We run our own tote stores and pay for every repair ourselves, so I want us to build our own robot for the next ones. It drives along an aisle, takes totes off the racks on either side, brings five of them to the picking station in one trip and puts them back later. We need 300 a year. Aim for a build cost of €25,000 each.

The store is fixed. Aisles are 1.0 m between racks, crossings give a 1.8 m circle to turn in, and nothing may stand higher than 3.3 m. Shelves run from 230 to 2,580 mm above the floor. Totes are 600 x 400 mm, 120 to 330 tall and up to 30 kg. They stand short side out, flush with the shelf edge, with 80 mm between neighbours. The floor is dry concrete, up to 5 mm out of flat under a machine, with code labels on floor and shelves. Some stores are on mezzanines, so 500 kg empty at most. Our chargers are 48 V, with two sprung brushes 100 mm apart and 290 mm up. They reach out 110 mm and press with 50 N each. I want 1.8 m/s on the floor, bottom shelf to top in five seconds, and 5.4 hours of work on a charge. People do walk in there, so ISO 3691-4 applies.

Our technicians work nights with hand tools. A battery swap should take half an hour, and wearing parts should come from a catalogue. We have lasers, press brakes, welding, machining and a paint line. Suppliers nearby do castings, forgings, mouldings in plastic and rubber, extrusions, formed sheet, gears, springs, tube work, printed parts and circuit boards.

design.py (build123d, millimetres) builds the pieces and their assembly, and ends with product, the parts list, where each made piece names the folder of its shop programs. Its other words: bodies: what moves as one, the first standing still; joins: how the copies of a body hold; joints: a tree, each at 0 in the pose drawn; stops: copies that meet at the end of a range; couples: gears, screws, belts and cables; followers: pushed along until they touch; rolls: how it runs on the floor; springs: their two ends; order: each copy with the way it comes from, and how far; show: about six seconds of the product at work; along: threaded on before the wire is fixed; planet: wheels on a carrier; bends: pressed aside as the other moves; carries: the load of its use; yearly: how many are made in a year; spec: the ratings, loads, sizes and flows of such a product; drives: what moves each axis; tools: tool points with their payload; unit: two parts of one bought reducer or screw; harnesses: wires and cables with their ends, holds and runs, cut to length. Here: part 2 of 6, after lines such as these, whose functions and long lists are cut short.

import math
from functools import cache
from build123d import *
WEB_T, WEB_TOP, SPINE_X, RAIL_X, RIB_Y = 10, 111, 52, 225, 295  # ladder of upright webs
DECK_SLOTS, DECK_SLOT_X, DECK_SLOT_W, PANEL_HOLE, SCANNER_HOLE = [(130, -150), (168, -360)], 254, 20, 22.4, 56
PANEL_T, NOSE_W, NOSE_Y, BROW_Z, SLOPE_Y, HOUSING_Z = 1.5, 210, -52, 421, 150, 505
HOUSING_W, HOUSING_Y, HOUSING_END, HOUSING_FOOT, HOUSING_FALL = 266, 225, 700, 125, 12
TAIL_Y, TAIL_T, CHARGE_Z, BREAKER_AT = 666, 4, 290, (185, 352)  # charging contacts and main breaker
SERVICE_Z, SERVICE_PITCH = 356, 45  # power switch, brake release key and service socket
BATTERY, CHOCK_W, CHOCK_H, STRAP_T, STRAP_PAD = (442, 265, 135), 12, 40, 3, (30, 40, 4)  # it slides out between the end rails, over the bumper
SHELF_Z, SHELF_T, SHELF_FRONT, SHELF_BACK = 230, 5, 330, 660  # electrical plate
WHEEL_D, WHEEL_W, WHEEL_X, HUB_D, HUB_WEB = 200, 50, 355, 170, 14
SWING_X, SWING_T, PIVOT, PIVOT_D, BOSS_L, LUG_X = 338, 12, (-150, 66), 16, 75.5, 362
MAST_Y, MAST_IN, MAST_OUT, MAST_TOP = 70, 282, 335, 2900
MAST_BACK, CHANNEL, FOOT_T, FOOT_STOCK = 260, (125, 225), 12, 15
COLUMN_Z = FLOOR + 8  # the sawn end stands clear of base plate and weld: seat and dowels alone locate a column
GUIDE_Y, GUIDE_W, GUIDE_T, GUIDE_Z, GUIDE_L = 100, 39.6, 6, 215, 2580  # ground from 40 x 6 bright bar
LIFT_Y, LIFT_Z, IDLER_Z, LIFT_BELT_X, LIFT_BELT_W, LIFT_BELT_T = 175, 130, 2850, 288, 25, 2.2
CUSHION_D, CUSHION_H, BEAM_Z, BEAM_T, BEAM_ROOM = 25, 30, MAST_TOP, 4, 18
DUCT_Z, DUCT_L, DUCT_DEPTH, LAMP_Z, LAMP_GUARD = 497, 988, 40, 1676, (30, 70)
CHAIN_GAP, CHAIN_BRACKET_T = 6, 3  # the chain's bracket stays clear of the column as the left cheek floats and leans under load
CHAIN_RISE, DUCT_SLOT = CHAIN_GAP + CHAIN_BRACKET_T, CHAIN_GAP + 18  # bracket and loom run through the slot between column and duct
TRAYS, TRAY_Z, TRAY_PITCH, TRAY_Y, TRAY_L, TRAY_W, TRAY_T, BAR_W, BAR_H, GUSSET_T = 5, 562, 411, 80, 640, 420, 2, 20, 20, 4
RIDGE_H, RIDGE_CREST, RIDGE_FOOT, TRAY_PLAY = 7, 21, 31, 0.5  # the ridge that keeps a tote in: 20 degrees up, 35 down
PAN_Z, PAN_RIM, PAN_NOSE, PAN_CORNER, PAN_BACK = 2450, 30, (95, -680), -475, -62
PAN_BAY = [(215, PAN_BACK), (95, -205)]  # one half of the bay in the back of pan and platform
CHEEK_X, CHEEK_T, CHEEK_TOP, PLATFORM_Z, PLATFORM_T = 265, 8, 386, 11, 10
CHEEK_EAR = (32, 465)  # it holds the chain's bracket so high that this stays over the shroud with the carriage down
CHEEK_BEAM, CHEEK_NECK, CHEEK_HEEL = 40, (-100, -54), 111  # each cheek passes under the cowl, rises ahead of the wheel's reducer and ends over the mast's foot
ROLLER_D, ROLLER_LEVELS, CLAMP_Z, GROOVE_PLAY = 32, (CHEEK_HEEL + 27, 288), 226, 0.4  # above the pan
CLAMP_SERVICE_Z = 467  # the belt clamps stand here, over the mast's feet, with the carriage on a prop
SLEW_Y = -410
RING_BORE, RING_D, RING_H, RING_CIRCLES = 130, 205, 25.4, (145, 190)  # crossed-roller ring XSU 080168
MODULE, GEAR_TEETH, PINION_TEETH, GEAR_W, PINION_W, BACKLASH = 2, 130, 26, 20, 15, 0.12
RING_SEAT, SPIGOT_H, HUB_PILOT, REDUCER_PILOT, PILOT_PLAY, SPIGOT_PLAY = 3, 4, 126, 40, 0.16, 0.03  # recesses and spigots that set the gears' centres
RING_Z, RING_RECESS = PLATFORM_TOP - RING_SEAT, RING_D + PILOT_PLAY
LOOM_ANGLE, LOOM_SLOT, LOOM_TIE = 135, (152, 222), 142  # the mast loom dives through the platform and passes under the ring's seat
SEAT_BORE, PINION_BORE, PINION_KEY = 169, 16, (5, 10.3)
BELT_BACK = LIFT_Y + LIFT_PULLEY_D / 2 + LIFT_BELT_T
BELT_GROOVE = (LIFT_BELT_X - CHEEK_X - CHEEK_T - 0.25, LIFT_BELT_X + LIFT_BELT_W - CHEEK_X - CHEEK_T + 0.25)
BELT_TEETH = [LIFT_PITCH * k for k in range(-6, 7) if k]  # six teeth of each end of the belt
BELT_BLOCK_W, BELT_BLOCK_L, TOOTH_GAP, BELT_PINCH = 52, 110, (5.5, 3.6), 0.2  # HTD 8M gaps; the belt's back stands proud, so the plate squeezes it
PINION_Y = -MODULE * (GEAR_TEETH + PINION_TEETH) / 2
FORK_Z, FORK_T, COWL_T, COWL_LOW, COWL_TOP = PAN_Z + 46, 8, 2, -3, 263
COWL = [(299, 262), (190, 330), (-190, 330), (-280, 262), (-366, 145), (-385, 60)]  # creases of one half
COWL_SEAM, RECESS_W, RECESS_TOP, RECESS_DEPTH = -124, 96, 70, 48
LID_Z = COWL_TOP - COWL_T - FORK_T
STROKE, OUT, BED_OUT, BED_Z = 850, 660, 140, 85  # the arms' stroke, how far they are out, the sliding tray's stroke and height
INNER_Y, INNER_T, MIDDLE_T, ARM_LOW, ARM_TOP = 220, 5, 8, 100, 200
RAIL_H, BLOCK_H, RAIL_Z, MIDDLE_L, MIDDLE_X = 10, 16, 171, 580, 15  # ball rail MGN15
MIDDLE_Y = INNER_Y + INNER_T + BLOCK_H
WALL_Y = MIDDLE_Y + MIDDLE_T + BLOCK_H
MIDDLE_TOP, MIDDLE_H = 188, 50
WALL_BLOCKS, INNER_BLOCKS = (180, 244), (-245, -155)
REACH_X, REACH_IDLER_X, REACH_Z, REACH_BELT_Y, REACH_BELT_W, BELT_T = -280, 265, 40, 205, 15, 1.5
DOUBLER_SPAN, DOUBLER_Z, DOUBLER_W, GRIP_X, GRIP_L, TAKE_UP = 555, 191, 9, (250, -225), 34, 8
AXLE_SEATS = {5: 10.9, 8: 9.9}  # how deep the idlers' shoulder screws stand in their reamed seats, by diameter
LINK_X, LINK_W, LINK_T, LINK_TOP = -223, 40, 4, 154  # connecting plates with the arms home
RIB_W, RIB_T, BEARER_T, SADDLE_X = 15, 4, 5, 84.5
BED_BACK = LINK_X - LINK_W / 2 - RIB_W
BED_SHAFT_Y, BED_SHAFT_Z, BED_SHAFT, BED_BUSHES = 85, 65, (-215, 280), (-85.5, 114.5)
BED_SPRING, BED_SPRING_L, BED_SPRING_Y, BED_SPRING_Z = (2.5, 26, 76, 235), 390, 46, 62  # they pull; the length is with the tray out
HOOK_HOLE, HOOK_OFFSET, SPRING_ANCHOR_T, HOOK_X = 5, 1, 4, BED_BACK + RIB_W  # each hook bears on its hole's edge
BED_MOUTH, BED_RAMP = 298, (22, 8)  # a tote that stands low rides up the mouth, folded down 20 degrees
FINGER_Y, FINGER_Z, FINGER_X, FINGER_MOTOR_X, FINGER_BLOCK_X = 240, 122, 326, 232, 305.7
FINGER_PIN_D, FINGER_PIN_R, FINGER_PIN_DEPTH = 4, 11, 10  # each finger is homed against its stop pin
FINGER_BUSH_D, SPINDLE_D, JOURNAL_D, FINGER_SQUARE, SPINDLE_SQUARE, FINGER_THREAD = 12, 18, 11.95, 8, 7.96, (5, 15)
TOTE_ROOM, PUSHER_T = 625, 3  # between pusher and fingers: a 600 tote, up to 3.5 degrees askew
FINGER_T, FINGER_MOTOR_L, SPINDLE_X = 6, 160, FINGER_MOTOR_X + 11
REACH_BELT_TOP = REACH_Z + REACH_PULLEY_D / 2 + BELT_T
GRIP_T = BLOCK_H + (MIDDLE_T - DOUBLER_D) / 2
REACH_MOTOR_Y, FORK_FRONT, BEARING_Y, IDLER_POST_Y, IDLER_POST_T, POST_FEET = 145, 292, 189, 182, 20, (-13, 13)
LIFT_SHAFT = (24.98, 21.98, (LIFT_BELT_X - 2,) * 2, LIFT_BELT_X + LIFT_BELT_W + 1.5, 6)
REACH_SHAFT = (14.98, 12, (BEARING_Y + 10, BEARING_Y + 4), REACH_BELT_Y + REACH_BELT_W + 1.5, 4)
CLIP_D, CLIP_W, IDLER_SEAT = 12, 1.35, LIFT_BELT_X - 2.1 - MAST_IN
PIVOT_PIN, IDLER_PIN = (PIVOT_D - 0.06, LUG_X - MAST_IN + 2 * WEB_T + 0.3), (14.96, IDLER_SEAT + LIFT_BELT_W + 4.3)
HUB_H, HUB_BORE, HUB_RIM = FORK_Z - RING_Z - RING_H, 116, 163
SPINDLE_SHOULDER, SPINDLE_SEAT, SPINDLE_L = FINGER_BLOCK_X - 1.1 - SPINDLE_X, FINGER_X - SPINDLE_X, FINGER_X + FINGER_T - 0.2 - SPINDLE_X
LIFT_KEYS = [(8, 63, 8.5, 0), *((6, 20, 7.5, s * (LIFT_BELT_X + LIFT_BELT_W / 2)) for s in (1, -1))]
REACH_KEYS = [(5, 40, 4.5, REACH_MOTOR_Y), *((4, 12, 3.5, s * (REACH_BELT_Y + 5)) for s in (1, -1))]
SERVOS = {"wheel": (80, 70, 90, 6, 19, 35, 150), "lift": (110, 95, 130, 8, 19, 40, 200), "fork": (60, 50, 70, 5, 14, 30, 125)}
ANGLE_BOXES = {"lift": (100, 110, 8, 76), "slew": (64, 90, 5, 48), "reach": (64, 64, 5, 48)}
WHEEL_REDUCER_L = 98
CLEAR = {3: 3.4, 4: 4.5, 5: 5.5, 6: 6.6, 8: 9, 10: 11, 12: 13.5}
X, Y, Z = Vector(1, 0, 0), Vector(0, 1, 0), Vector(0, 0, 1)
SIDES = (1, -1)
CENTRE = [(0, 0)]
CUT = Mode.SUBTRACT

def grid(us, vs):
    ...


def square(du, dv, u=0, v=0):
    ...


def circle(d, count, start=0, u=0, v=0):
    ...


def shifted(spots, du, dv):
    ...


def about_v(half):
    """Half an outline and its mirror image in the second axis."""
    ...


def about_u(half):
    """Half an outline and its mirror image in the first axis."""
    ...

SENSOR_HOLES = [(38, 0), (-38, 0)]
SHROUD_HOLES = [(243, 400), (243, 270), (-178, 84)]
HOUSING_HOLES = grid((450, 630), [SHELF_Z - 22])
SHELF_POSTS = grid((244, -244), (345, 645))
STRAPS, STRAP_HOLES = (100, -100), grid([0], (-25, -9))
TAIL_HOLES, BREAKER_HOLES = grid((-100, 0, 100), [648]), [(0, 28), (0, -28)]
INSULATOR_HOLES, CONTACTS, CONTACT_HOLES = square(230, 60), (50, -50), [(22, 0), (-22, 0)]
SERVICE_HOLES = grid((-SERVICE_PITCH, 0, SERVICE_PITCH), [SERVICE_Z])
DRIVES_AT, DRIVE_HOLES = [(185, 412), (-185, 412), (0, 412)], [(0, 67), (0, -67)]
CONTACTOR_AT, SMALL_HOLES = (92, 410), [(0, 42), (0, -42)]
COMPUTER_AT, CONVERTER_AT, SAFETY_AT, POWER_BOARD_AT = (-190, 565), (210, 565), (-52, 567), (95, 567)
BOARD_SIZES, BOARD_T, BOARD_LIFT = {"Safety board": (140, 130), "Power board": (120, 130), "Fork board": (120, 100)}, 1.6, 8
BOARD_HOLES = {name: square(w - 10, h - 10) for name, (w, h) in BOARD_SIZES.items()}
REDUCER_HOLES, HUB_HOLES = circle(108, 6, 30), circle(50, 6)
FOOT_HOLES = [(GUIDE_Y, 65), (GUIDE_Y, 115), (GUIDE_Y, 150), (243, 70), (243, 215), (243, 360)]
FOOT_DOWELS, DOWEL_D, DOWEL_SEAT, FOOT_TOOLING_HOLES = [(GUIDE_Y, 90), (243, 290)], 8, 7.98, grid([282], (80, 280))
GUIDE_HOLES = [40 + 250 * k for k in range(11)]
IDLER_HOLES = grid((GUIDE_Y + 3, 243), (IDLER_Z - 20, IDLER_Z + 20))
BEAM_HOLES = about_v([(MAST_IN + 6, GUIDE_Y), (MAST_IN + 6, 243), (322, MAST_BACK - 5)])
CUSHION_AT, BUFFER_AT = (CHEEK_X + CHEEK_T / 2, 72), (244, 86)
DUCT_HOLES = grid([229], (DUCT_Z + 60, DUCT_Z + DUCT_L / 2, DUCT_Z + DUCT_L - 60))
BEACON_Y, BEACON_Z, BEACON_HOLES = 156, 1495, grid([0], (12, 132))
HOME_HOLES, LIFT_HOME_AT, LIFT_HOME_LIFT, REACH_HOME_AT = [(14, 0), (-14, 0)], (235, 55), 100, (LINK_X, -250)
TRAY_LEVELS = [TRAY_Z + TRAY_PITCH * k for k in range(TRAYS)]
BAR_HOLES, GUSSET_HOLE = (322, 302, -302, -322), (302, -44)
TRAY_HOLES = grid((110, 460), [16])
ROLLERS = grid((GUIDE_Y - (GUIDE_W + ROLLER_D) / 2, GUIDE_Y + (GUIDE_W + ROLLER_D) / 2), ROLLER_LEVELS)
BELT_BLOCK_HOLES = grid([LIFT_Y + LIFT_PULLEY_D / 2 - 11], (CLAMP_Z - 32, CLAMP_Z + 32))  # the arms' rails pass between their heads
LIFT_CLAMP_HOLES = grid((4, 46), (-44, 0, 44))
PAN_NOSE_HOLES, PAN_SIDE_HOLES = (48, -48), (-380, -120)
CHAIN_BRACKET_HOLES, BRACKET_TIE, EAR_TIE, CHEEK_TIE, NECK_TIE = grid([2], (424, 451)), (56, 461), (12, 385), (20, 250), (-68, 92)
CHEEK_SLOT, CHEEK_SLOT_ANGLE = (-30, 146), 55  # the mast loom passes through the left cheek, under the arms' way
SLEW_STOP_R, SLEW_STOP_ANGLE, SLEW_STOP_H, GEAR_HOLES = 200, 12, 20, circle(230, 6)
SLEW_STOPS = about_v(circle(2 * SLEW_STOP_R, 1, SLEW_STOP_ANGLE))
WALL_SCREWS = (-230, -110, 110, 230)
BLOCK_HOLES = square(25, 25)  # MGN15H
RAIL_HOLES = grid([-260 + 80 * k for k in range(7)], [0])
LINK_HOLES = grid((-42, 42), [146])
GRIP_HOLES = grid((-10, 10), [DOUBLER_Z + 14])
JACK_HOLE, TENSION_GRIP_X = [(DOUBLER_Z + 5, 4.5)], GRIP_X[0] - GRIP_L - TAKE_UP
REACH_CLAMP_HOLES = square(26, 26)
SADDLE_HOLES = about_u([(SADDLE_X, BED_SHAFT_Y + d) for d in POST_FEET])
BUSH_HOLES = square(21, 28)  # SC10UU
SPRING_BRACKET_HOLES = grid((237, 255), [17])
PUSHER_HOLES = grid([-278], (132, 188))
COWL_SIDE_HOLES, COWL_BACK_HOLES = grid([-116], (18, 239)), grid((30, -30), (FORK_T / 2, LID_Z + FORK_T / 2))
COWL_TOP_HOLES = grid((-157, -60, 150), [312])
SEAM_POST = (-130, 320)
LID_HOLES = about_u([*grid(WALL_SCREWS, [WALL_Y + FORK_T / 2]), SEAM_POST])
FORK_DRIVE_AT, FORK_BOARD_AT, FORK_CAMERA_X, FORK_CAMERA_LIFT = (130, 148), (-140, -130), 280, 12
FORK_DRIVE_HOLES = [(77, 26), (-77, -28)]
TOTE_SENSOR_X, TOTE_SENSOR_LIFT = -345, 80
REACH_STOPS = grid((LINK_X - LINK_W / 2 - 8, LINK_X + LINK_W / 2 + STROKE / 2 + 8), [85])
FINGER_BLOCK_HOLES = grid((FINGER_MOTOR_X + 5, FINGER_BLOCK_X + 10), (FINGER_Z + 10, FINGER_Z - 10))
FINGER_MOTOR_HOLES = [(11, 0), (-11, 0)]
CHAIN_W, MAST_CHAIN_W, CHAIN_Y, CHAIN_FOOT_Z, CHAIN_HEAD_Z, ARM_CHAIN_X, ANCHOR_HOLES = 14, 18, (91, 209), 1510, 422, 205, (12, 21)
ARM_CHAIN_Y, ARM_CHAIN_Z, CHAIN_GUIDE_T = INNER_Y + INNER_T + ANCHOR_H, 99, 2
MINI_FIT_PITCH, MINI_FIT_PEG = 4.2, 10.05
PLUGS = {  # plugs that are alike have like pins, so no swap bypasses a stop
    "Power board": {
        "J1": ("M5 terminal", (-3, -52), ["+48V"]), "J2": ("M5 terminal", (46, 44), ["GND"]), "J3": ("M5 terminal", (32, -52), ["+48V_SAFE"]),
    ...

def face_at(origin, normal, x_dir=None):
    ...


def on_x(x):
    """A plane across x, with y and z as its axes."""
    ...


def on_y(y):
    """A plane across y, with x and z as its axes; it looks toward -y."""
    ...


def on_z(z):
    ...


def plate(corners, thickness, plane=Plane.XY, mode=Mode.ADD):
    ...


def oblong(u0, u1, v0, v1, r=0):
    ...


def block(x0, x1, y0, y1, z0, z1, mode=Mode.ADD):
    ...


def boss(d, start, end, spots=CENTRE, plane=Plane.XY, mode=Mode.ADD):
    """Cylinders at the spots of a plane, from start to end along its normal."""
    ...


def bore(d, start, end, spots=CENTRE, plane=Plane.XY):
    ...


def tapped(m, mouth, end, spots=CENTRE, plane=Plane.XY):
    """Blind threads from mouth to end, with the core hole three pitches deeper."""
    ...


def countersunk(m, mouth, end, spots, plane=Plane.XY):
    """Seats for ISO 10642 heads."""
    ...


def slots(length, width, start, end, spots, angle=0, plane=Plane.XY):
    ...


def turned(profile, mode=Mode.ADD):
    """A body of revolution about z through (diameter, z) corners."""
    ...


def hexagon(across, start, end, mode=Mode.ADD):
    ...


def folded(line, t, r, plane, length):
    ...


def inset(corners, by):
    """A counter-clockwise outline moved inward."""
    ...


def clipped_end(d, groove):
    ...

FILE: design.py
def make_battery_strap():
    """Its screws draw it onto a chock's end, so that its pads press the battery against the cross rib and down on the chock."""
    top = BATTERY[2] + STRAP_PAD[2] + STRAP_T
    with BuildPart() as part:
        folded([(STRAP_T, 7 - CHOCK_H), (STRAP_T, top), (-50, top)], STRAP_T, STRAP_T, on_x(-20), 40)
        bore(CLEAR[6], 0, -STRAP_T, STRAP_HOLES, on_y(0))
    return part.part


def make_strap_pad():
    """As it sits, squeezed from 6."""
    with BuildPart() as part:
        Box(*STRAP_PAD, align=(Align.CENTER, Align.MIN, Align.MIN))
    return part.part


def make_tail_plate():
    """Stands on the electrical plate, clear of the battery's way out."""
    w, back, top, (x, z) = 128, TAIL_Y + TAIL_T, SERVICE_Z + 20, BREAKER_AT
    with BuildPart() as part:
        folded([(638, SHELF_Z), (back, SHELF_Z), (back, top)], TAIL_T, TAIL_T, on_x(-w), 2 * w)
        plate([(w, CHARGE_Z), (x - 30, z - 22), (x + 40, z - 22, 6), (x + 40, top, 6), (w, top)], TAIL_T, on_y(back))
        bore(PANEL_HOLE, 0, TAIL_T, SERVICE_HOLES, on_y(back))  # IEC 60947 22 mm panel holes
        plate(oblong(-98, 98, CHARGE_Z - 28, CHARGE_Z + 24, 8), TAIL_T, on_y(back), CUT)
        plate(oblong(x - 15, x + 15, z - 8, z + 8), TAIL_T, on_y(back), CUT)
        bore(6, 0, TAIL_T, shifted(INSULATOR_HOLES, 0, CHARGE_Z), on_y(back))
        bore(CLEAR[4], 0, TAIL_T, shifted([p[::-1] for p in BREAKER_HOLES], x, z), on_y(back))
        bore(CLEAR[5], SHELF_Z, SHELF_Z + TAIL_T, TAIL_HOLES)
    return part.part


def shelf_holes():
    return [p for spots, places in ((DRIVE_HOLES, [*DRIVES_AT, COMPUTER_AT, CONVERTER_AT]), (SMALL_HOLES, [CONTACTOR_AT]))
            for place in places for p in shifted(spots, *place)]


def make_electrical_plate():
    w = HOUSING_W - PANEL_T
    with BuildPart() as part:
        folded(about_v([(w, -34), (w, 0)]), SHELF_T, 1.5 * SHELF_T, on_y(SHELF_BACK), SHELF_BACK - SHELF_FRONT)
        bore(CLEAR[6], -SHELF_T, 0, SHELF_POSTS)
        bore(4, -SHELF_T, 0, shelf_holes())
        bore(5, -SHELF_T, 0, TAIL_HOLES)
        bore(3, -SHELF_T, 0, shifted(BOARD_HOLES["Safety board"], *SAFETY_AT) + shifted(BOARD_HOLES["Power board"], *POWER_BOARD_AT))
        for s in SIDES:
            bore(5, s * (w - SHELF_T), s * w, shifted(HOUSING_HOLES, 0, -SHELF_Z), on_x(0))
    return part.part


def make_contact_insulator():
    with BuildPart() as part:
        plate(oblong(-128, 128, -42, 42, 6), 15)
        bore(CLEAR[6], 0, 15, INSULATOR_HOLES + [p for x in CONTACTS for p in shifted(CONTACT_HOLES, x, 0)])
        slots(100, 20, 0, 15, grid(CONTACTS, [40]), 90)  # the cable lugs lie on the copper itself
    return part.part


def make_charge_contact():
    with BuildPart() as part:
        block(-40, 40, -25, 25, 0, 12)
        bore(6, 0, 12, CONTACT_HOLES + CENTRE)
    return part.part


def bare_board(name):
    w, h = BOARD_SIZES[name]
    with BuildPart() as part:
        block(-w / 2, w / 2, -h / 2, h / 2, 0, BOARD_T)
        bore(3.2, 0, BOARD_T, BOARD_HOLES[name])
        for kind, (x, y), nets in PLUGS[name].values():
            if kind == "Mini-Fit angled":  # the pegs of Molex 5569
                bore(3, 0, BOARD_T, [(x + s * MINI_FIT_PITCH * (len(nets) - 2) / 4, y + MINI_FIT_PEG) for s in SIDES])
    return part.part


def make_power_board():
    return bare_board("Power board")


def make_safety_board():
    return bare_board("Safety board")


def make_fork_board():
    return bare_board("Fork board")


# ---------------------------------------------------------------- Mast and trays

def column_section(hand):
    """Outline and voids, from the column's inner front corner: a box in front, a channel for the belt, a box behind. The inside is set back by 3 in front, except at the guideway's seat."""
    w, d, (a, b), pad = MAST_OUT - MAST_IN, MAST_BACK - MAST_Y, (y - MAST_Y for y in CHANNEL), GUIDE_Y - MAST_Y
    loops = [[(3, 0, 3), (w, 0, 3), (w, d, 3), (0, d, 2), (0, b, 1), (w - 6, b, 1), (w - 6, a, 1), (3, a, 1), (3, pad + 12), (0, pad + 12), (0, pad - 12), (3, pad - 12)],
             oblong(12, w - 6, 6, a - 6, 1), oblong(12, w - 6, b + 6, d - 10, 1)]
    return [[(hand * p[0], *p[1:]) for p in loop] for loop in loops]


def column(hand):
    w, d, length = MAST_OUT - MAST_IN, MAST_BACK - MAST_Y, MAST_TOP - COLUMN_Z
    outer, *voids = column_section(hand)
    flank = lambda spots: shifted(spots, -MAST_Y, -COLUMN_Z)
    end = lambda spots: [(hand * (x - MAST_IN), z - COLUMN_Z) for x, z in spots if x > 0]
    with BuildPart() as part:
        plate(outer, length)
        for void in voids:
            plate(void, length, mode=CUT)
        bore(10, 0, hand * 12, flank(FOOT_HOLES), on_x(0))
        bore(8, 0, hand * 12, flank(IDLER_HOLES), on_x(0))
        bore(8.05, 0, hand * 12, flank(FOOT_DOWELS), on_x(0))
        bore(6, 0, hand * 12, flank([(GUIDE_Y, GUIDE_Z + z) for z in GUIDE_HOLES]), on_x(0))
        bore(5, hand * (w - 6), hand * w, flank(SHROUD_HOLES[:2] + DUCT_HOLES + shifted(BEACON_HOLES, BEACON_Y, BEACON_Z)), on_x(0))
        bore(6, 0, 10, end(grid(BAR_HOLES, [z - TRAY_T - BAR_H / 2 for z in TRAY_LEVELS])), on_y(d))
        bore(6, 0, 10, end(shifted(grid([0], [z - TRAY_T for z in TRAY_LEVELS]), *GUSSET_HOLE)), on_y(d))
        tapped(6, length, length - 14, [(hand * (x - MAST_IN), y - MAST_Y) for x, y in BEAM_HOLES if x > 0])
        if hand < 0:
            bore(3, 6 - w, -w, flank([(CHAIN_Y[1], CHAIN_FOOT_Z + z) for z in ANCHOR_HOLES]), on_x(0))
        for z in (PAN_Z + CLAMP_Z, CLAMP_SERVICE_Z):  # a driver reaches the belt clamp's outer screws
            bore(11, 0, MAST_BACK - CHANNEL[1], end(shifted(LIFT_CLAMP_HOLES[3:], CHEEK_X + CHEEK_T, z)), on_y(d))
    return part.part


def make_right_column():
    return column(1)


def make_left_column():
    return column(-1)


def make_guideway():
    with BuildPart() as part:
        block(-GUIDE_W / 2, GUIDE_W / 2, 0, GUIDE_L, 0, GUIDE_T)
        countersunk(6, GUIDE_T, 0, grid([0], GUIDE_HOLES))
    return part.part


def make_idler_plate():
    with BuildPart() as part:
        plate(oblong(88 - LIFT_Y, 259 - LIFT_Y, -40, 40, 5), WEB_T)
        slots(16, 10, 0, WEB_T, shifted(IDLER_HOLES, -LIFT_Y, -IDLER_Z), 90)
        bore(CLEAR[10], 0, WEB_T)
        tapped(6, 0, 20, [(0, WEB_T / 2)], on_y(40))  # for the tension screw
    return part.part


def make_idler_pin():
    with BuildPart() as part:
        turned([(0, 0), (27, 0), (28, 0.5), (28, IDLER_SEAT - 3), (22, IDLER_SEAT), (IDLER_PIN[0], IDLER_SEAT), *clipped_end(*IDLER_PIN)])
        tapped(10, 0, 12)
    return part.part


def make_top_beam():
    """Lies on the columns' sawn ends; its flanges stand clear of them."""
    with BuildPart() as part:
        front, back = MAST_Y - BEAM_ROOM - BEAM_T, MAST_BACK + BEAM_ROOM + BEAM_T
        folded([(back, -30), (back, BEAM_T), (front, BEAM_T), (front, -30)], BEAM_T, BEAM_T, on_x(-MAST_OUT), 2 * MAST_OUT)
        bore(CLEAR[6], 0, BEAM_T, BEAM_HOLES + about_v([(MAST_IN - WEB_T / 2, LIFT_Y)]))
        bore(6, 0, BEAM_T, about_v([CUSHION_AT]))
    return part.part


def make_cable_duct():
    out = DUCT_DEPTH + PANEL_T
    with BuildPart() as part:
        folded([(DUCT_SLOT, MAST_Y + 5), (out, MAST_Y + 5), (out, MAST_BACK - 2), (1, MAST_BACK - 2)], PANEL_T, 3, on_z(-DUCT_L / 2), DUCT_L)
        bore(CLEAR[5], DUCT_DEPTH, out, shifted(DUCT_HOLES, 0, -DUCT_Z - DUCT_L / 2), on_x(0))
    return part.part


def make_beacon_bracket():
    """Lies under the beacon; its two ears guard the lens."""
    out, height = LAMP_GUARD
    top = LAMP_Z - BEACON_Z + height / 2
    with BuildPart() as part:
        folded(about_v([(-37.5, out), (-37.5, 0)]), PANEL_T, PANEL_T, on_y(top), height)
        plate(oblong(-32, 32, 0, top - 10, 8), PANEL_T)
        bore(CLEAR[5], 0, PANEL_T, BEACON_HOLES)
    return part.part


def make_crossbar():
    with BuildPart() as part:
        block(-MAST_OUT, MAST_OUT, 0, BAR_W, -BAR_H, 0)
        bore(CLEAR[6], 0, BAR_W, grid(BAR_HOLES, [-BAR_H / 2]), on_y(BAR_W))
    return part.part


def make_crossbar_gusset():
    x, z = GUSSET_HOLE
    with BuildPart() as part:
        plate([(MAST_IN - 14, -BAR_H), (MAST_IN - 14, -BAR_H - 14, 3), (MAST_IN, z - 10, 3), (x + 10, z - 10, 3), (x + 10, -BAR_H)], GUSSET_T)
        bore(CLEAR[6], 0, GUSSET_T, [GUSSET_HOLE])
    return part.part


def make_tray_bracket():
    front = MAST_BACK - TRAY_Y - 0.1
    back = front + BAR_W + 0.2
    with BuildPart() as part:
        plate([(95, 25, 4), (95, 4, 4), (front - 15, -BAR_H + 3), (front, -BAR_H + 3), (front, 0), (back, 0), (back, -BAR_H + 3), (back + 30, -BAR_H + 3),
               (475, 4, 4), (475, 25, 4)], 4)
        bore(4, 0, 4, TRAY_HOLES)
    return part.part


def make_buffer_tray():
    """A 600 x 400 tote is pushed over the ridge and drops behind it, where it stays up to 0.6 g."""
    w, wall = TRAY_W / 2, 27
    with BuildPart() as part:
        folded(about_v([(-w, wall), (-w, 0)]), TRAY_T, 2, on_y(TRAY_L - 6), TRAY_L - 42)
        folded([(TRAY_T, -19), (TRAY_T, 0), (RIDGE_CREST, RIDGE_H), (RIDGE_FOOT, 0), (TRAY_L, 0), (TRAY_L, wall)], TRAY_T, 2, on_x(6 - w), TRAY_W - 12)
        for s in SIDES:  # flared lead-ins
            folded([(s * (w + 5), 2), (s * w, 27), (s * w, 40)][::s], TRAY_T, 2, on_z(8), wall - 8)
        bore(CLEAR[4], -300, 300, TRAY_HOLES, on_x(0))
    return part.part


def keyway(width, length, floor, z):
    """A closed keyway along a shaft, on its +x side."""
    slots(length, width, floor, floor + 20, [(0, z)], 90, on_x(0))


def cross_shaft(d, seat_d, shoulders, end, screw, keys):
    top, bottom = ([(0, s * end), (seat_d - 1, s * end), (seat_d, s * (end - 0.5)), (seat_d, s * shoulder), (d - 0.6, s * shoulder), (d, s * (shoulder - 0.3))]
                   for s, shoulder in zip(SIDES, shoulders))
    with BuildPart() as part:
        turned(top + bottom[::-1])
        for s in SIDES:
            tapped(screw, s * end, s * (end - 2 * screw - 1))
        for key in keys:
            keyway(*key)
    return part.part


def make_lift_shaft():
    return cross_shaft(*LIFT_SHAFT, LIFT_KEYS)


# ---------------------------------------------------------------- Carriage

def make_carriage_cheek():
    horn, shoulder, (front, back) = CUSHION_AT[1], CHEEK_TOP - 15, CHEEK_NECK
    with BuildPart() as part:
        plate([(PAN_CORNER + 6, 3), (back, 3, 3), (back, 62, 40), (30, CHEEK_HEEL, 20), (158, CHEEK_HEEL, 6), (158, CLAMP_Z - 75), (216, CLAMP_Z - 44, 5),
               (216, CLAMP_Z + 44, 5), (158, 306, 8), (horn + 12, 321), (horn + 12, CHEEK_TOP), (horn - 12, CHEEK_TOP), (horn - 12, shoulder), (CHEEK_EAR[0], shoulder, 8),
               CHEEK_EAR, (-14, CHEEK_EAR[1], 10), (-14, 225, 30), (front, 120, 30), (front, CHEEK_BEAM, 10), (-200, CHEEK_BEAM), (PAN_CORNER + 6, PAN_RIM)], CHEEK_T)
        bore(10.1, 0, CHEEK_T, ROLLERS)
        bore(CLEAR[8], 0, CHEEK_T, BELT_BLOCK_HOLES)
        bore(5, 0, CHEEK_T, CHAIN_BRACKET_HOLES)
        bore(4, 0, CHEEK_T, grid(PAN_SIDE_HOLES, [PLATFORM_Z + PLATFORM_T / 2]))
        slots(80, 20, 0, CHEEK_T, [CHEEK_SLOT], CHEEK_SLOT_ANGLE)
        bore(8, 0, CHEEK_T, [p for tie in (EAR_TIE, CHEEK_TIE, NECK_TIE) for p in circle(18, 2, 0, *tie)])  # cable ties go through these
    return part.part


def make_buffer_pad():
    """Lands on the whole face of a lower cushion; the home switch senses its front edge."""
    with BuildPart() as part:
        plate(about_u([(0, 21), (BUFFER_AT[0] - 22 - CHEEK_X, 21, 5)]), WEB_T)
    return part.part


def pan_outline():
    w = CHEEK_X + CHEEK_T + PANEL_T
    return about_v([PAN_NOSE, (w, PAN_CORNER), (w, PAN_BACK)])

def on_loom(r):
    """So far from the slew axis, on the mast loom's way in."""
    return circle(2 * r, 1, LOOM_ANGLE, 0, SLEW_Y)[0]


def platform_blank():
    nose = PAN_NOSE[1] + PANEL_T
    with BuildPart() as part:
        plate(about_v([(PAN_NOSE[0] - 5, nose), (CHEEK_X, PAN_CORNER + 6), (CHEEK_X, PAN_BACK), *PAN_BAY]), PLATFORM_T)
        bore(SEAT_BORE, 0, PLATFORM_T, [(0, SLEW_Y)])
        slots(LOOM_SLOT[1] - LOOM_SLOT[0], 26, 0, PLATFORM_T, [on_loom(sum(LOOM_SLOT) / 2)], LOOM_ANGLE)
        bore(5, 0, PLATFORM_T, circle(15, 2, LOOM_ANGLE + 90, *on_loom(LOOM_TIE)))  # a cable tie goes through these
        bore(CLEAR[8], 0, PLATFORM_T, circle(RING_CIRCLES[1], 12, 0, 0, SLEW_Y))
        bore(CLEAR[6], 0, PLATFORM_T, shifted(GEAR_HOLES, 0, SLEW_Y))
        bore(6, 0, PLATFORM_T, shifted(SLEW_STOPS, 0, SLEW_Y))
        tapped(4, 0, -9, grid(PAN_NOSE_HOLES, [PLATFORM_T / 2]), on_y(nose))
    return part.part


def make_carriage_platform():
    with BuildPart() as part:
        add(platform_blank())
        bore(RING_RECESS, PLATFORM_T - RING_SEAT, PLATFORM_T, [(0, SLEW_Y)])  # seat of the ring XSU 080168, milled after welding
    return part.part


def make_carriage_pan():
    corners = pan_outline()
    with BuildPart() as part:
        plate(inset(corners, 5), PANEL_T)
        plate(about_v(PAN_BAY), PANEL_T, mode=CUT)
        for k in (4, 5, 0, 1, 2):  # a rim on every side but the mast's
            run = Vector(*corners[k]) - Vector(*corners[k - 1])
            across = face_at(corners[k - 1], run, Z.cross(run)).offset(4)
            folded([(0, PAN_RIM), (0, 0), (8, 0)], PANEL_T, PANEL_T, across, run.length - 8)
            plate(oblong(0, PANEL_T, 5, PAN_RIM), run.length - 2, across.offset(-3))
        bore(CLEAR[4], -5, 5, grid(PAN_NOSE_HOLES, [PLATFORM_Z + PLATFORM_T / 2]), on_y(PAN_NOSE[1]))
        bore(CLEAR[4], -300, 300, grid(PAN_SIDE_HOLES, [PLATFORM_Z + PLATFORM_T / 2]), on_x(0))
    return part.part


def make_belt_block():
    end, groove, (gap, depth) = BELT_BLOCK_L / 2, LIFT_BELT_T - BELT_PINCH, TOOTH_GAP
    with BuildPart() as part:
        block(0, BELT_BLOCK_W, -end, end, 0, 25)
        block(*BELT_GROOVE, -end, end, 0, groove, CUT)
        slots(BELT_GROOVE[1] - BELT_GROOVE[0] + gap, gap, 0, groove + depth, grid([sum(BELT_GROOVE) / 2], BELT_TEETH))  # their round ends lie beyond the belt's edges
        bore(4, 0, 25, LIFT_CLAMP_HOLES)
        tapped(8, 0, 14, [(z - CLAMP_Z, BELT_BACK - BELT_PINCH - y) for y, z in BELT_BLOCK_HOLES], on_x(0))
    return part.part


def make_lift_clamp_plate():
    with BuildPart() as part:
        plate(oblong(-2, BELT_BLOCK_W, -BELT_BLOCK_L / 2, BELT_BLOCK_L / 2, 3), 4)
        countersunk(4, 0, 4, LIFT_CLAMP_HOLES)
    return part.part


def make_chain_bracket():
    t = CHAIN_BRACKET_T
    near, far = t - CHEEK_X, -MAST_OUT - CHAIN_GAP
    with BuildPart() as part:
        folded([(near, -10), (near, 40), (far, 40), (far, 115)], t, t, on_z(CHAIN_HEAD_Z - 12), 55)
        bore(CLEAR[5], near, near - t, CHAIN_BRACKET_HOLES, on_x(0))
        bore(3, far, far - t, [(CHAIN_Y[0], CHAIN_HEAD_Z + z) for z in ANCHOR_HOLES], on_x(0))
        bore(5, far, far - t, shifted([BRACKET_TIE], 0, -5), on_x(0))  # a cable tie goes through here and over the top edge
    return part.part


def gear(teeth, width):
    """Spur teeth of 20 degrees pressure angle, one of them on +x."""
    pitch, pressure = MODULE * teeth / 2, math.radians(20)
    base, root, tip = pitch * math.cos(pressure), pitch - 1.25 * MODULE, pitch + MODULE
    involute = lambda r: math.tan(a := math.acos(min(base / r, 1))) - a
    half = lambda r: (math.pi * MODULE / 2 - BACKLASH) / (2 * pitch) + involute(pitch) - involute(r)
    radii = (root, pitch - 0.6 * MODULE, pitch, pitch + MODULE / 2, tip) if teeth < 50 else (root, pitch, tip)
    flank = [(r, -half(r)) for r in radii] + [(r, half(r)) for r in reversed(radii)]
    plate([(r * math.cos(t := a + 2 * math.pi * k / teeth), r * math.sin(t)) for k in range(teeth) for r, a in flank], width)


def make_slew_gear():
    with BuildPart() as part:
        gear(GEAR_TEETH, GEAR_W)
        bore(RING_RECESS, 0, GEAR_W)  # it lies round the outer ring, which centres it
        bore(6, 0, GEAR_W, GEAR_HOLES)
    return part.part


def make_slew_pinion():
    with BuildPart() as part:
        gear(PINION_TEETH, PINION_W)
        bore(PINION_BORE, 0, PINION_W)
        block(0, PINION_KEY[1], -PINION_KEY[0] / 2, PINION_KEY[0] / 2, 0, PINION_W, CUT)  # DIN 6885 keyway
    return part.part


def hub_spigot(d, face, way):
    """Corners from the bore's mouth, over a spigot that stands on this face, out to the rim."""
    tip = face + way * SPIGOT_H
    return [(HUB_BORE, tip - way / 2), (HUB_BORE + 1, tip), (d - 1, tip), (d, tip - way / 2), (d, face), (HUB_RIM - 1, face), (HUB_RIM, face - way / 2)]


def make_slew_hub():
    with BuildPart() as part:
        turned(hub_spigot(RING_BORE - SPIGOT_PLAY, 0, -1) + hub_spigot(HUB_PILOT - PILOT_PLAY, HUB_H, 1)[::-1])
        bore(CLEAR[8], 0, HUB_H, circle(RING_CIRCLES[0], 6, 30))
    return part.part


# ---------------------------------------------------------------- Fork

def inside_cowl():
    """The plan of base plate and lid: they bear on the cowl at its back and sides."""
    return [(x, y, 5) for x, y in inset(about_u(COWL), COWL_T)]


def fork_base_holes():
    """Screws that go up through the base plate into posts and walls."""
    bed_posts = grid((BED_SHAFT[0] - 5, BED_SHAFT[1] + 5), [BED_SHAFT_Y + d for d in POST_FEET])
    return LID_HOLES + about_u(bed_posts) + [(REACH_X + d, -BEARING_Y - 5) for d in POST_FEET]


def idler_feet():
    return about_u([(REACH_IDLER_X + d, IDLER_POST_Y + IDLER_POST_T / 2) for d in POST_FEET])


def reducer_feet():
    pitch = ANGLE_BOXES["slew"][3]
    return square(pitch, pitch, 0, PINION_Y) + square(pitch, pitch, REACH_X, REACH_MOTOR_Y)


def make_fork_base(spare=0):
    with BuildPart() as part:
        plate(inside_cowl(), FORK_T)
        block(FORK_FRONT, 400, -400, 400, 0, FORK_T, CUT)
        plate(oblong(FORK_CAMERA_X - 18, 400, -28, 28, 4), FORK_T, mode=CUT)
        for s in SIDES:
            plate(oblong(-RECESS_W, RECESS_W, s * (WALL_Y + FORK_T + 3), s * 400, 4), FORK_T, mode=CUT)
        bore(HUB_PILOT - spare, 0, FORK_T)  # the two pilots are bored in one set-up
        bore(REDUCER_PILOT - spare, 0, FORK_T, [(0, PINION_Y)])
        bore(CLEAR[8], 0, FORK_T, circle(RING_CIRCLES[0], 6, 30))
        bore(CLEAR[5], 0, FORK_T, fork_base_holes() + reducer_feet())
        countersunk(5, 0, FORK_T, SADDLE_HOLES)
        slots(12, 6, 0, FORK_T, shifted(idler_feet(), -1, 0))  # the idler posts slide to tension the belts
        bore(6, 0, FORK_T, [(-SLEW_STOP_R, 0)])
        bore(4, 0, FORK_T, shifted(FORK_DRIVE_HOLES, *FORK_DRIVE_AT) + shifted(HOME_HOLES, *REACH_HOME_AT) + [(FORK_CAMERA_X, u) for u, _ in SENSOR_HOLES])
        bore(4, 0, FORK_T, [(TOTE_SENSOR_X, u) for u, _ in HOME_HOLES] + [p for s in SIDES for p in shifted(SPRING_BRACKET_HOLES, 0, s * BED_SPRING_Y)])
        bore(3, 0, FORK_T, shifted(BOARD_HOLES["Fork board"], *FORK_BOARD_AT) + about_u([(ARM_CHAIN_X + x, ARM_CHAIN_Y) for x in ANCHOR_HOLES]))
        tapped(4, 0, 10, [p for p in COWL_BACK_HOLES if p[1] < FORK_T], on_x(COWL[-1][0] + COWL_T))
    return part.part


def make_fork_lid():
    with BuildPart() as part:
        plate(inside_cowl(), FORK_T)
        plate(oblong(-305, 400, -INNER_Y - 2, INNER_Y + 2, 20), FORK_T, mode=CUT)
        for s in SIDES:  # clear of the bends of the cowl's tabs
            block(-400, 400, s * (COWL[1][1] - COWL_T - 2.5), s * 400, 0, FORK_T, CUT)
        countersunk(5, FORK_T, 0, LID_HOLES)
        bore(4, 0, FORK_T, about_u(COWL_TOP_HOLES))
        tapped(4, 0, 10, [p for p in COWL_BACK_HOLES if p[1] < FORK_T], on_x(COWL[-1][0] + COWL_T))
    return part.part


def make_fork_wall():
    with BuildPart() as part:
        block(-260, 275, FORK_T, LID_Z, 0, FORK_T)
        for x0, x1 in ((-205, -45), (-15, 135)):
            plate(oblong(x0, x1, 34, 212, 15), FORK_T, mode=CUT)
        bore(CLEAR[3], 0, FORK_T, [p for x in WALL_BLOCKS for p in shifted(BLOCK_HOLES, x, RAIL_Z)] + shifted(GRIP_HOLES, GRIP_X[0], 0))
        bore(6, 0, FORK_T, REACH_STOPS)
        slots(40, 8, 0, FORK_T, [(TENSION_GRIP_X, GRIP_HOLES[0][1])])  # the heads of the tension grip's screws slide in this
        tapped(5, 0, -10, grid(WALL_SCREWS, [FORK_T / 2]), on_y(FORK_T))
        tapped(5, 0, 10, grid(WALL_SCREWS, [FORK_T / 2]), on_y(LID_Z))
    return part.part


def make_seam_post():
    depth = 2 * (COWL[1][1] - COWL_T - SEAM_POST[1])
    with BuildPart() as part:
        block(SEAM_POST[0] - 8, SEAM_POST[0] + 22, FORK_T, LID_Z, -depth / 2, depth / 2)
        bore(5, -depth, depth, COWL_SIDE_HOLES)
        tapped(5, 0, -10, [(SEAM_POST[0], 0)], on_y(FORK_T))
        tapped(5, 0, 10, [(SEAM_POST[0], 0)], on_y(LID_Z))
    return part.part


def post(height):
    """An upright that two screws hold on the fork's base plate."""
    plate(about_v([(20, FORK_T), (20, height, 8)]), 10)
    tapped(5, 0, -10, grid(POST_FEET, [5]), on_y(FORK_T))


def make_bearing_post():
    with BuildPart() as part:
        post(REACH_Z + 20)
        bore(24.02, 0, 10, [(0, REACH_Z)])  # bearing 6901, set with retaining compound
    return part.part


def make_idler_post():
    with BuildPart() as part:
        block(-20, 20, FORK_T, REACH_Z + 10, 0, IDLER_POST_T)
        tapped(5, 0, -10, grid(POST_FEET, [IDLER_POST_T / 2]), on_y(FORK_T))
        bore(6, 0, IDLER_POST_T, [(0, REACH_Z)])
        bore(8, IDLER_POST_T - AXLE_SEATS[8], IDLER_POST_T, [(0, REACH_Z)])
    return part.part


def make_shaft_post():
    with BuildPart() as part:
        post(BED_SHAFT_Z + 10)
        bore(CLEAR[5], 0, 10, [(0, BED_SHAFT_Z)])
    return part.part


def make_shaft_saddle():
    """Carries a guide shaft between the strokes of its two bushes."""
    with BuildPart() as part:
        post(BED_SHAFT_Z - 1)
        bore(10.4, 0, 10, [(0, BED_SHAFT_Z + 0.2)])
    return part.part


def make_reach_shaft():
    return cross_shaft(*REACH_SHAFT, REACH_KEYS)


def make_guide_shaft():
    length = BED_SHAFT[1] - BED_SHAFT[0]
    with BuildPart() as part:
        boss(10, 0, length)
        tapped(5, 0, 12)
        tapped(5, length, length - 12)
    return part.part


def make_tray_spring():
    return make_ring(BED_SPRING[1] - 2 * BED_SPRING[0], BED_SPRING[1], BED_SPRING_L)


def make_spring_lug():
    """Hangs under the tray's rib and takes a spring's rear hook."""
    x, z, top = HOOK_X, BED_SPRING_Z, BED_Z - TRAY_T - RIB_T
    with BuildPart() as part:
        plate([(BED_BACK, top), (BED_BACK, z - 7, 8), (x + 7, z - 7, 5), (x + 7, z + 7, 5), (x, z + 7), (x, top)], SPRING_ANCHOR_T)
        bore(HOOK_HOLE, 0, SPRING_ANCHOR_T, [(x - HOOK_OFFSET, z)])
    return part.part


def make_spring_bracket():
    """Stands on the fork's base behind the camera, and leans forward to a spring's front hook."""
    x, z, t, heel, toe, knee = HOOK_X + BED_OUT + BED_SPRING_L, BED_SPRING_Z, SPRING_ANCHOR_T, 230, 262, FORK_T + 14
    with BuildPart() as part:
        folded([(-t / 2, knee), (-t / 2, FORK_T), (24, FORK_T)], t, t, on_x(heel), toe - heel)
        plate([(heel, knee), (toe, knee), (x + 12, z - 26, 8), (x + 12, z + 7, 6), (x - 7, z + 7, 5), (x - 7, z - 7, 5), (x, z - 7), (x, z - 16), (heel, knee + 8, 4)], t, on_y(t / 2))
        bore(HOOK_HOLE, 0, t, [(x + HOOK_OFFSET, z)], on_y(t / 2))
        bore(CLEAR[4], FORK_T, FORK_T + t, SPRING_BRACKET_HOLES)
    return part.part


def make_sliding_tray():
    under, w, wall, flare = BED_Z - TRAY_T, 208, 15, [(226, 208), (BED_MOUTH - 7, 218)]
    with BuildPart() as part:
        folded(about_v([(-w, under + wall), (-w, under)]), TRAY_T, 2, on_x(BED_BACK), 220 - BED_BACK)
        plate(about_u([(210, w - 6), (224, w - 6), (BED_MOUTH - 5, w + 4)]), TRAY_T, on_z(under))
        folded([(BED_MOUTH - 10, under), (BED_MOUTH, under), (BED_MOUTH + BED_RAMP[0], under - BED_RAMP[1])], TRAY_T, 2, on_y(w), 2 * w)
        for s in SIDES:  # lead-ins, as wide as the arms let a tote stray
            start, end = [Vector(x, s * y, under) for x, y in flare][::-s]
            run = end - start
            folded([(0, wall), (0, 0), (8, 0)], TRAY_T, 2, face_at(start, run, Z.cross(run)), run.length)
    return part.part


def make_tray_rib():
    """The connecting plates meet the edges of its legs and draw the tray home."""
    with BuildPart() as part:
        folded(about_v([(201, 56), (201, BED_Z - TRAY_T)]), RIB_T, RIB_T, on_x(BED_BACK), RIB_W)
    return part.part


def make_tray_bearer():
    with BuildPart() as part:
        plate(oblong(-20, 20, -185, 185, 4), BEARER_T)
        bore(4, 0, BEARER_T, about_u(shifted(BUSH_HOLES, 0, BED_SHAFT_Y)))
    return part.part


def make_middle_arm():
    with BuildPart() as part:
        block(-MIDDLE_L / 2, MIDDLE_L / 2, MIDDLE_TOP - MIDDLE_H, MIDDLE_TOP, 0, MIDDLE_T)
        bore(3, 0, MIDDLE_T, about_v(shifted(RAIL_HOLES, 0, RAIL_Z)))
        bore(5, 0, MIDDLE_T, shifted(LINK_HOLES, LINK_X - MIDDLE_X, 0))
        axles = about_v([(DOUBLER_SPAN / 2, MIDDLE_T / 2)])
        tapped(4, 0, AXLE_SEATS[5] + 9.5, axles, on_y(MIDDLE_TOP))
        bore(5, 0, AXLE_SEATS[5], axles, on_y(MIDDLE_TOP))
    return part.part


def make_connecting_plate():
    face, top = MIDDLE_Y + MIDDLE_T, REACH_BELT_TOP + LINK_T
    with BuildPart() as part:
        folded([(face, LINK_TOP), (face, top), (194, top)], LINK_T, LINK_T, on_x(-LINK_W / 2), LINK_W)
        plate(about_v([(LINK_W / 2, 112), (50, MIDDLE_TOP - MIDDLE_H, 4), (50, LINK_TOP, 4)]), -LINK_T, on_y(face))
        bore(CLEAR[5], 0, -LINK_T, LINK_HOLES, on_y(face))
        bore(CLEAR[4], 0, top, shifted(REACH_CLAMP_HOLES, 0, REACH_BELT_Y + REACH_BELT_W / 2))
    return part.part


def make_left_chain_guide():
    """The energy chain's bend travels with the middle arm; this eye keeps it off the belt while the fork slews."""
    r, y, fold, rise, rim = ARM_CHAIN[0], ARM_CHAIN_Y - REACH_BELT_Y - REACH_BELT_W / 2, -26, 24, CHAIN_W / 2 + 4
    bend_centre = (ARM_CHAIN_X - ARM_CHAIN[1] - LINK_AT, y, ARM_CHAIN_Z - r - REACH_BELT_TOP - LINK_T)
    with BuildPart() as part:
        plate([(LINK_W / 2, -18, 3), (LINK_W / 2, y + rim, 8), (1 - LINK_W / 2, y + rim), (1 - LINK_W / 2, -18, 3)], CHAIN_GUIDE_T)
        folded([(fold - rise, rise), (fold, 0), (0, 0)], CHAIN_GUIDE_T, 2, on_y(y + rim), 2 * rim)
        plate(oblong(-r - 6.8, 8.9 - r, -CHAIN_W / 2 - 0.4, CHAIN_W / 2 + 0.4), -20, face_at(bend_centre, X + Z, X - Z), CUT)
        bore(CLEAR[4], 0, CHAIN_GUIDE_T, REACH_CLAMP_HOLES)
    return part.part


def make_right_chain_guide():
    with BuildPart() as part:
        add(make_left_chain_guide())
        mirror(about=Plane.XZ, mode=Mode.REPLACE)
    return part.part


def grip_body():
    block(-GRIP_L / 2, GRIP_L / 2, DOUBLER_Z - 1, DOUBLER_Z + 19, 0, GRIP_T)
    block(-GRIP_L / 2, GRIP_L / 2, DOUBLER_Z - 1, DOUBLER_Z + DOUBLER_W + 0.5, GRIP_T - BELT_T, GRIP_T, CUT)
    bore(CLEAR[3], 0, GRIP_T, GRIP_HOLES)


def make_belt_grip():
    with BuildPart() as part:
        grip_body()
        bore(CLEAR[4], -GRIP_L / 2, GRIP_L / 2, JACK_HOLE, on_x(0))
    return part.part


def make_tension_grip():
    """Holds the doubling belt's other end and slides on the wall; the jack screw draws it toward the wall grip."""
    with BuildPart() as part:
        grip_body()
        for s in SIDES:
            tapped(4, s * GRIP_L / 2, s * 4, JACK_HOLE, on_x(0))
    return part.part


def inner_arm(hand):
    """z = 0 is the face toward the tote."""
    t, ear = -hand * INNER_T, GRIP_X[1]
    with BuildPart() as part:
        plate([(-300, ARM_LOW, 4), (FINGER_X - 1, ARM_LOW, 6), (FINGER_X - 1, ARM_TOP, 6), (ear + 30, ARM_TOP), (ear + 18, ARM_TOP + 13), (ear - 18, ARM_TOP + 13),
               (ear - 30, ARM_TOP), (-300, ARM_TOP, 4)], t)
        plate(oblong(-ARM_CHAIN_X - 16, 30 - ARM_CHAIN_X, ARM_CHAIN_Z - 10, FINGER_Z, 4), t)  # carries the energy chain's anchor
        countersunk(3, 0, t, [p for x in INNER_BLOCKS for p in shifted(BLOCK_HOLES, x, RAIL_Z)] + shifted(GRIP_HOLES, ear, 0))
        countersunk(4, 0, t, FINGER_BLOCK_HOLES)
        bore(4, 0, t, PUSHER_HOLES)
        bore(3, 0, t, [(x - ARM_CHAIN_X, ARM_CHAIN_Z) for x in ANCHOR_HOLES])
    return part.part


def make_left_inner_arm():
    return inner_arm(1)


def make_right_inner_arm():
    return inner_arm(-1)


def make_pusher():
    with BuildPart() as part:
        folded(about_u([(-264, INNER_Y), (FINGER_X - TOTE_ROOM - PUSHER_T, INNER_Y)]), PUSHER_T, 4, on_z(ARM_TOP - 80), 80)
        bore(CLEAR[4], -300, 300, PUSHER_HOLES, on_y(0))
    return part.part


def finger_mount(thickness):
    """A block on the arm's outer face, round the finger's axis; -x is toward the arm."""
    reach = FINGER_Y - INNER_Y - INNER_T
    block(-reach, reach, -15, 15, 0, thickness)
    tapped(4, 0, 8, grid((10, -10), [thickness / 2]), on_x(-reach))


def make_motor_block():
    with BuildPart() as part:
        finger_mount(10)
        bore(12.1, 0, 10)
        bore(CLEAR[3], 0, 10, FINGER_MOTOR_HOLES)
    return part.part


def make_finger_block():
    with BuildPart() as part:
        finger_mount(20)
        bore(FINGER_BUSH_D + 2, 0, 20)
        bore(FINGER_PIN_D, 0, 20, [(FINGER_PIN_R, 0)])
    return part.part


def spindle_ends():
    """From each end inward: the journal up to the collar that bears on the bush, and the neck that passes the motor's screws."""
    return ([(JOURNAL_D - 2, SPINDLE_L), (JOURNAL_D, SPINDLE_L - 1), (JOURNAL_D, SPINDLE_SHOULDER), (SPINDLE_D - 1, SPINDLE_SHOULDER), (SPINDLE_D, SPINDLE_SHOULDER - 0.5)],
            [(14, 0), (15, 0.5), (15, 14), (SPINDLE_D, 15.5)])


def make_finger_spindle():
    """The square drives the finger, and the screw clamps it to the shoulder all round the square."""
    journal, neck = spindle_ends()
    with BuildPart() as part:
        turned([(0, 0), *neck, *journal[::-1], (0, SPINDLE_L)])
        with BuildSketch(on_z(SPINDLE_SEAT)):
            Circle(SPINDLE_D / 2)
            Rectangle(SPINDLE_SQUARE, SPINDLE_SQUARE, mode=CUT)
        extrude(amount=FINGER_T, mode=CUT)
        bore(6, 0, 16)
        tapped(FINGER_THREAD[0], SPINDLE_L, SPINDLE_L - FINGER_THREAD[1])
        bore(4, 0, 10, [(0, 7)], on_x(0))
    return part.part


def finger_blank():
    """Shut, the blade lies above its axis and clears a buffer tray's walls. The ends of the notch in the hub meet the stop pin."""
    stop = FINGER_PIN_D / 2
    with BuildPart() as part:
        plate([(stop, -14), (78, -14, 6), (78, 0, 6), (22, 0), (10, 10), (-14, 10, 4), (-14, stop), (-8, stop), (-8, -8, 8), (stop, -8)], FINGER_T)
        bore(FINGER_SQUARE - 0.4, 0, FINGER_T)
    return part.part


def make_finger():
    with BuildPart() as part:
        add(finger_blank())
        Box(FINGER_SQUARE, FINGER_SQUARE, 3 * FINGER_T, mode=CUT)  # broached
    return part.part


# ---------------------------------------------------------------- Bought: fasteners

CAP, BUTTON, SUNK, SET = "ISO4762", "ISO7380", "ISO10642", "ISO4026"
CAP_HEAD, BUTTON_HEAD = {3: 5.5, 4: 7, 5: 8.5, 6: 10, 8: 13, 10: 16, 12: 18}, {3: 5.7, 4: 7.6, 5: 9.5, 6: 10.5, 8: 14}
HEX_KEY = {3: 2, 4: 2.5, 5: 3, 6: 4, 8: 5, 10: 8, 12: 10}
KEY_H = {4: 4, 5: 5, 6: 6, 8: 7}
PLAY = 0.05  # between the parts of a bought unit


@cache
def make_screw(standard, m, length):
    top = {CAP: m, BUTTON: 0.55 * m}.get(standard, 0)
    if standard == CAP:
        head = [(m, 0), (CAP_HEAD[m], 0), (CAP_HEAD[m], top)]
    elif standard == BUTTON:
        head = [(m, 0), (BUTTON_HEAD[m], 0), (0.92 * BUTTON_HEAD[m], 0.4 * top), (0.5 * BUTTON_HEAD[m], top)]
    else:
        head = [(m, -0.62 * m), (2.24 * m, 0)] if standard == SUNK else [(m, 0)]
    with BuildPart() as part:
        turned([(0, -length), (m, -length), *head, (0, top)])
        hexagon(HEX_KEY[m], top - 0.45 * m, top, CUT)
    return part.part


def make_nut(m, across, height):
    with BuildPart() as part:
        hexagon(across, 0, height)
        bore(m, 0, height)
    return part.part


def make_ring(inner, outer, height):
    """Washers, sleeves, bearing rings and coil springs."""
    with BuildPart() as part:
        boss(outer, 0, height)
        bore(inner, 0, height)
    return part.part


def make_spacer(m, length):
    with BuildPart() as part:
        hexagon(m + 3, 0, length)
        boss(m, -6, 0)
        bore(m, length - min(10, length - 1), length)
    return part.part


def make_clinch_nut():
    with BuildPart() as part:
        turned([(4, -0.9), (5.4, -0.9), (5.4, 0), (7.9, 0), (7.9, 2), (4, 2)])
    return part.part


def make_e_clip():
    with BuildPart() as part:
        boss(23, 0, 1.3)
        bore(12, 0, 1.3)
        block(0, 12, -5.2, 5.2, 0, 1.3, CUT)
    return part.part


def make_rod(d, start, end):
    with BuildPart() as part:
        boss(d, start, end)
    return part.part


def make_key(width, length, floor, _):
    with BuildPart() as part:
        with BuildSketch(on_x(floor)):
            SlotOverall(length, width, rotation=90)
        extrude(amount=KEY_H[width])
    return part.part


def make_shoulder_screw(d, length, m, thread, head_d, head_h):
    top = length + head_h
    with BuildPart() as part:
        turned([(0, -thread), (m, -thread), (m, 0), (d - 0.03, 0), (d - 0.03, length), (head_d, length), (head_d, top), (0, top)])
        hexagon(HEX_KEY[m], top - 2.5, top, CUT)
    return part.part


def make_bush(d, flange_t, length):
    with BuildPart() as part:
        turned([(d, -length), (d + 2, -length), (d + 2, 0), (d + 7, 0), (d + 7, flange_t), (d, flange_t)])
    return part.part


def make_cushion(d, height, m):
    with BuildPart() as part:
        turned([(0, -8), (m, -8), (m, 0), (d, 0), (d, height, 1), (0, height)])
    return part.part


# ---------------------------------------------------------------- Bought: drives

def servo_bolts(kind):
    return circle(SERVOS[kind][2], 4, 45)


def servo_sockets(kind, rear=False):
    """Power and encoder sockets: the middle of each mouth, and the way out."""
    flange, length = SERVOS[kind][0], SERVOS[kind][6]
    if rear:
        return [(Vector(u, 0, -length - 10), -Z) for u in (-14, 14)]
    return [(Vector(0, flange / 2 + 10, z - length), Y) for z in (46, 16)]


def stepped(steps, gap=0):
    """A turned profile from (diameter, start, end) steps; with a gap, the room that it runs in."""
    for d, start, end in steps:
        boss(d + 2 * gap, start - gap, end + gap, mode=CUT if gap else Mode.ADD)


def rotor_steps(kind):
    flange, _, _, _, shaft, out, length = SERVOS[kind]
    return [(shaft, 12 - length, out), (flange / 2, -0.6 * length, -20)]


def make_servo(kind, rear=False):
    flange, pilot, _, m, _, _, length = SERVOS[kind]
    half, relief = flange / 2, servo_bolts(kind)[0][0] - m - 1
    with BuildPart() as part:
        plate(oblong(-half, half, -half, half, 3), length, on_z(-length))
        for u, v in grid(SIDES, SIDES):
            block(u * relief, u * flange, v * relief, v * flange, -length, -10, CUT)
        boss(pilot - PLAY, 0, 3)
        bore(CLEAR[m], -10, 0, servo_bolts(kind))
        stepped(rotor_steps(kind), PLAY)
        for (mouth, way), d in zip(servo_sockets(kind, rear), (21.5 if kind == "fork" else 31.5, 18.5)):
            boss(d, -10, 0, plane=face_at(mouth, way))
            bore(d - 3, -1, 0, plane=face_at(mouth, way))
    return part.part


def make_rotor(kind):
    shaft, out = SERVOS[kind][4:6]
    with BuildPart() as part:
        stepped(rotor_steps(kind))
        block(0, shaft / 2 + 2, -2.5, 2.5, 8, out - 2)
    return part.part


def input_steps(kind, length):
    shaft = SERVOS[kind][4]
    return [(shaft + 12, 4, length), (shaft + 18, 10, 18)]


def make_reducer_input(kind, length):
    shaft, out = SERVOS[kind][4:6]
    with BuildPart() as part:
        stepped(input_steps(kind, length))
        bore(shaft, 0, out + 0.5)
        block(0, shaft / 2 + 2.2, -2.5, 2.5, 0, out, CUT)
    return part.part


def motor_mount(kind, length, plane):
    """A reducer's square adapter, with the room for its input hub."""
    flange, pilot, _, m = SERVOS[kind][:4]
    plate(oblong(-flange / 2, flange / 2, -flange / 2, flange / 2, 3), 14, plane)
    bore(pilot, 0, 4, plane=plane)
    bore(m, 0, 14, servo_bolts(kind), plane)
    for d, start, end in input_steps(kind, length + 1):
        bore(d + 2 * PLAY, start - PLAY, end + PLAY, plane=plane)


WHEEL_FACE = WHEEL_X - SWING_X
WHEEL_OUTPUT = [(63, -40, WHEEL_FACE), (76, -24, -10), (31.95, WHEEL_FACE, WHEEL_FACE + 6)]
INPUT_L = {"wheel": WHEEL_REDUCER_L - 40.1} | {name: face - 0.3 * side - 0.1 for name, (side, face, _, _) in ANGLE_BOXES.items()}

def make_wheel_reducer():
    with BuildPart() as part:
        boss(90, 14 - WHEEL_REDUCER_L, SWING_T)
        boss(120, -8, 0)
        bore(6, -8, 0, REDUCER_HOLES)
        motor_mount("wheel", INPUT_L["wheel"], on_z(-WHEEL_REDUCER_L))
        stepped(WHEEL_OUTPUT, PLAY)
    return part.part


def make_wheel_flange():
    with BuildPart() as part:
        stepped(WHEEL_OUTPUT)
        bore(6, WHEEL_FACE - 13, WHEEL_FACE, HUB_HOLES)
    return part.part


def output_steps(name):
    side = ANGLE_BOXES[name][0]
    steps = [(0.4 * side, -side / 2, side / 2), (0.6 * side, -0.2 * side, 0.2 * side)]
    return steps + [(22, side / 2, side / 2 + FORK_T + 2), (PINION_BORE - 0.03, 0, side / 2 + FORK_T + 1.5 + PINION_W)] * (name == "slew")


def reducer_foot(name):
    side = ANGLE_BOXES[name][0]
    return on_y(-side / 2) if name == "reach" else on_z(side / 2)


def make_angle_reducer(name, kind):
    side, face, m, pitch = ANGLE_BOXES[name]
    with BuildPart() as part:
        Box(side, side, side)
        chamfer(part.edges().filter_by(Axis.Z), 3)
        boss(0.85 * side, side / 2, face - 14, plane=on_x(0))
        motor_mount(kind, INPUT_L[name], face_at((face, 0, 0), -X, Y))
        if name == "slew":
            boss(REDUCER_PILOT - PILOT_PLAY, side / 2, side / 2 + SPIGOT_H)
        stepped(output_steps(name), PLAY)
        bore(m, -2 * m, 0, square(pitch, pitch), reducer_foot(name))
    return part.part


def make_hollow_output(name, d, key):
    side = ANGLE_BOXES[name][0]
    with BuildPart() as part:
        stepped(output_steps(name))
        bore(d, -side, side)
        block(0, key[2] + KEY_H[key[0]] + 0.2, -key[0] / 2, key[0] / 2, -side, side, CUT)
    return part.part
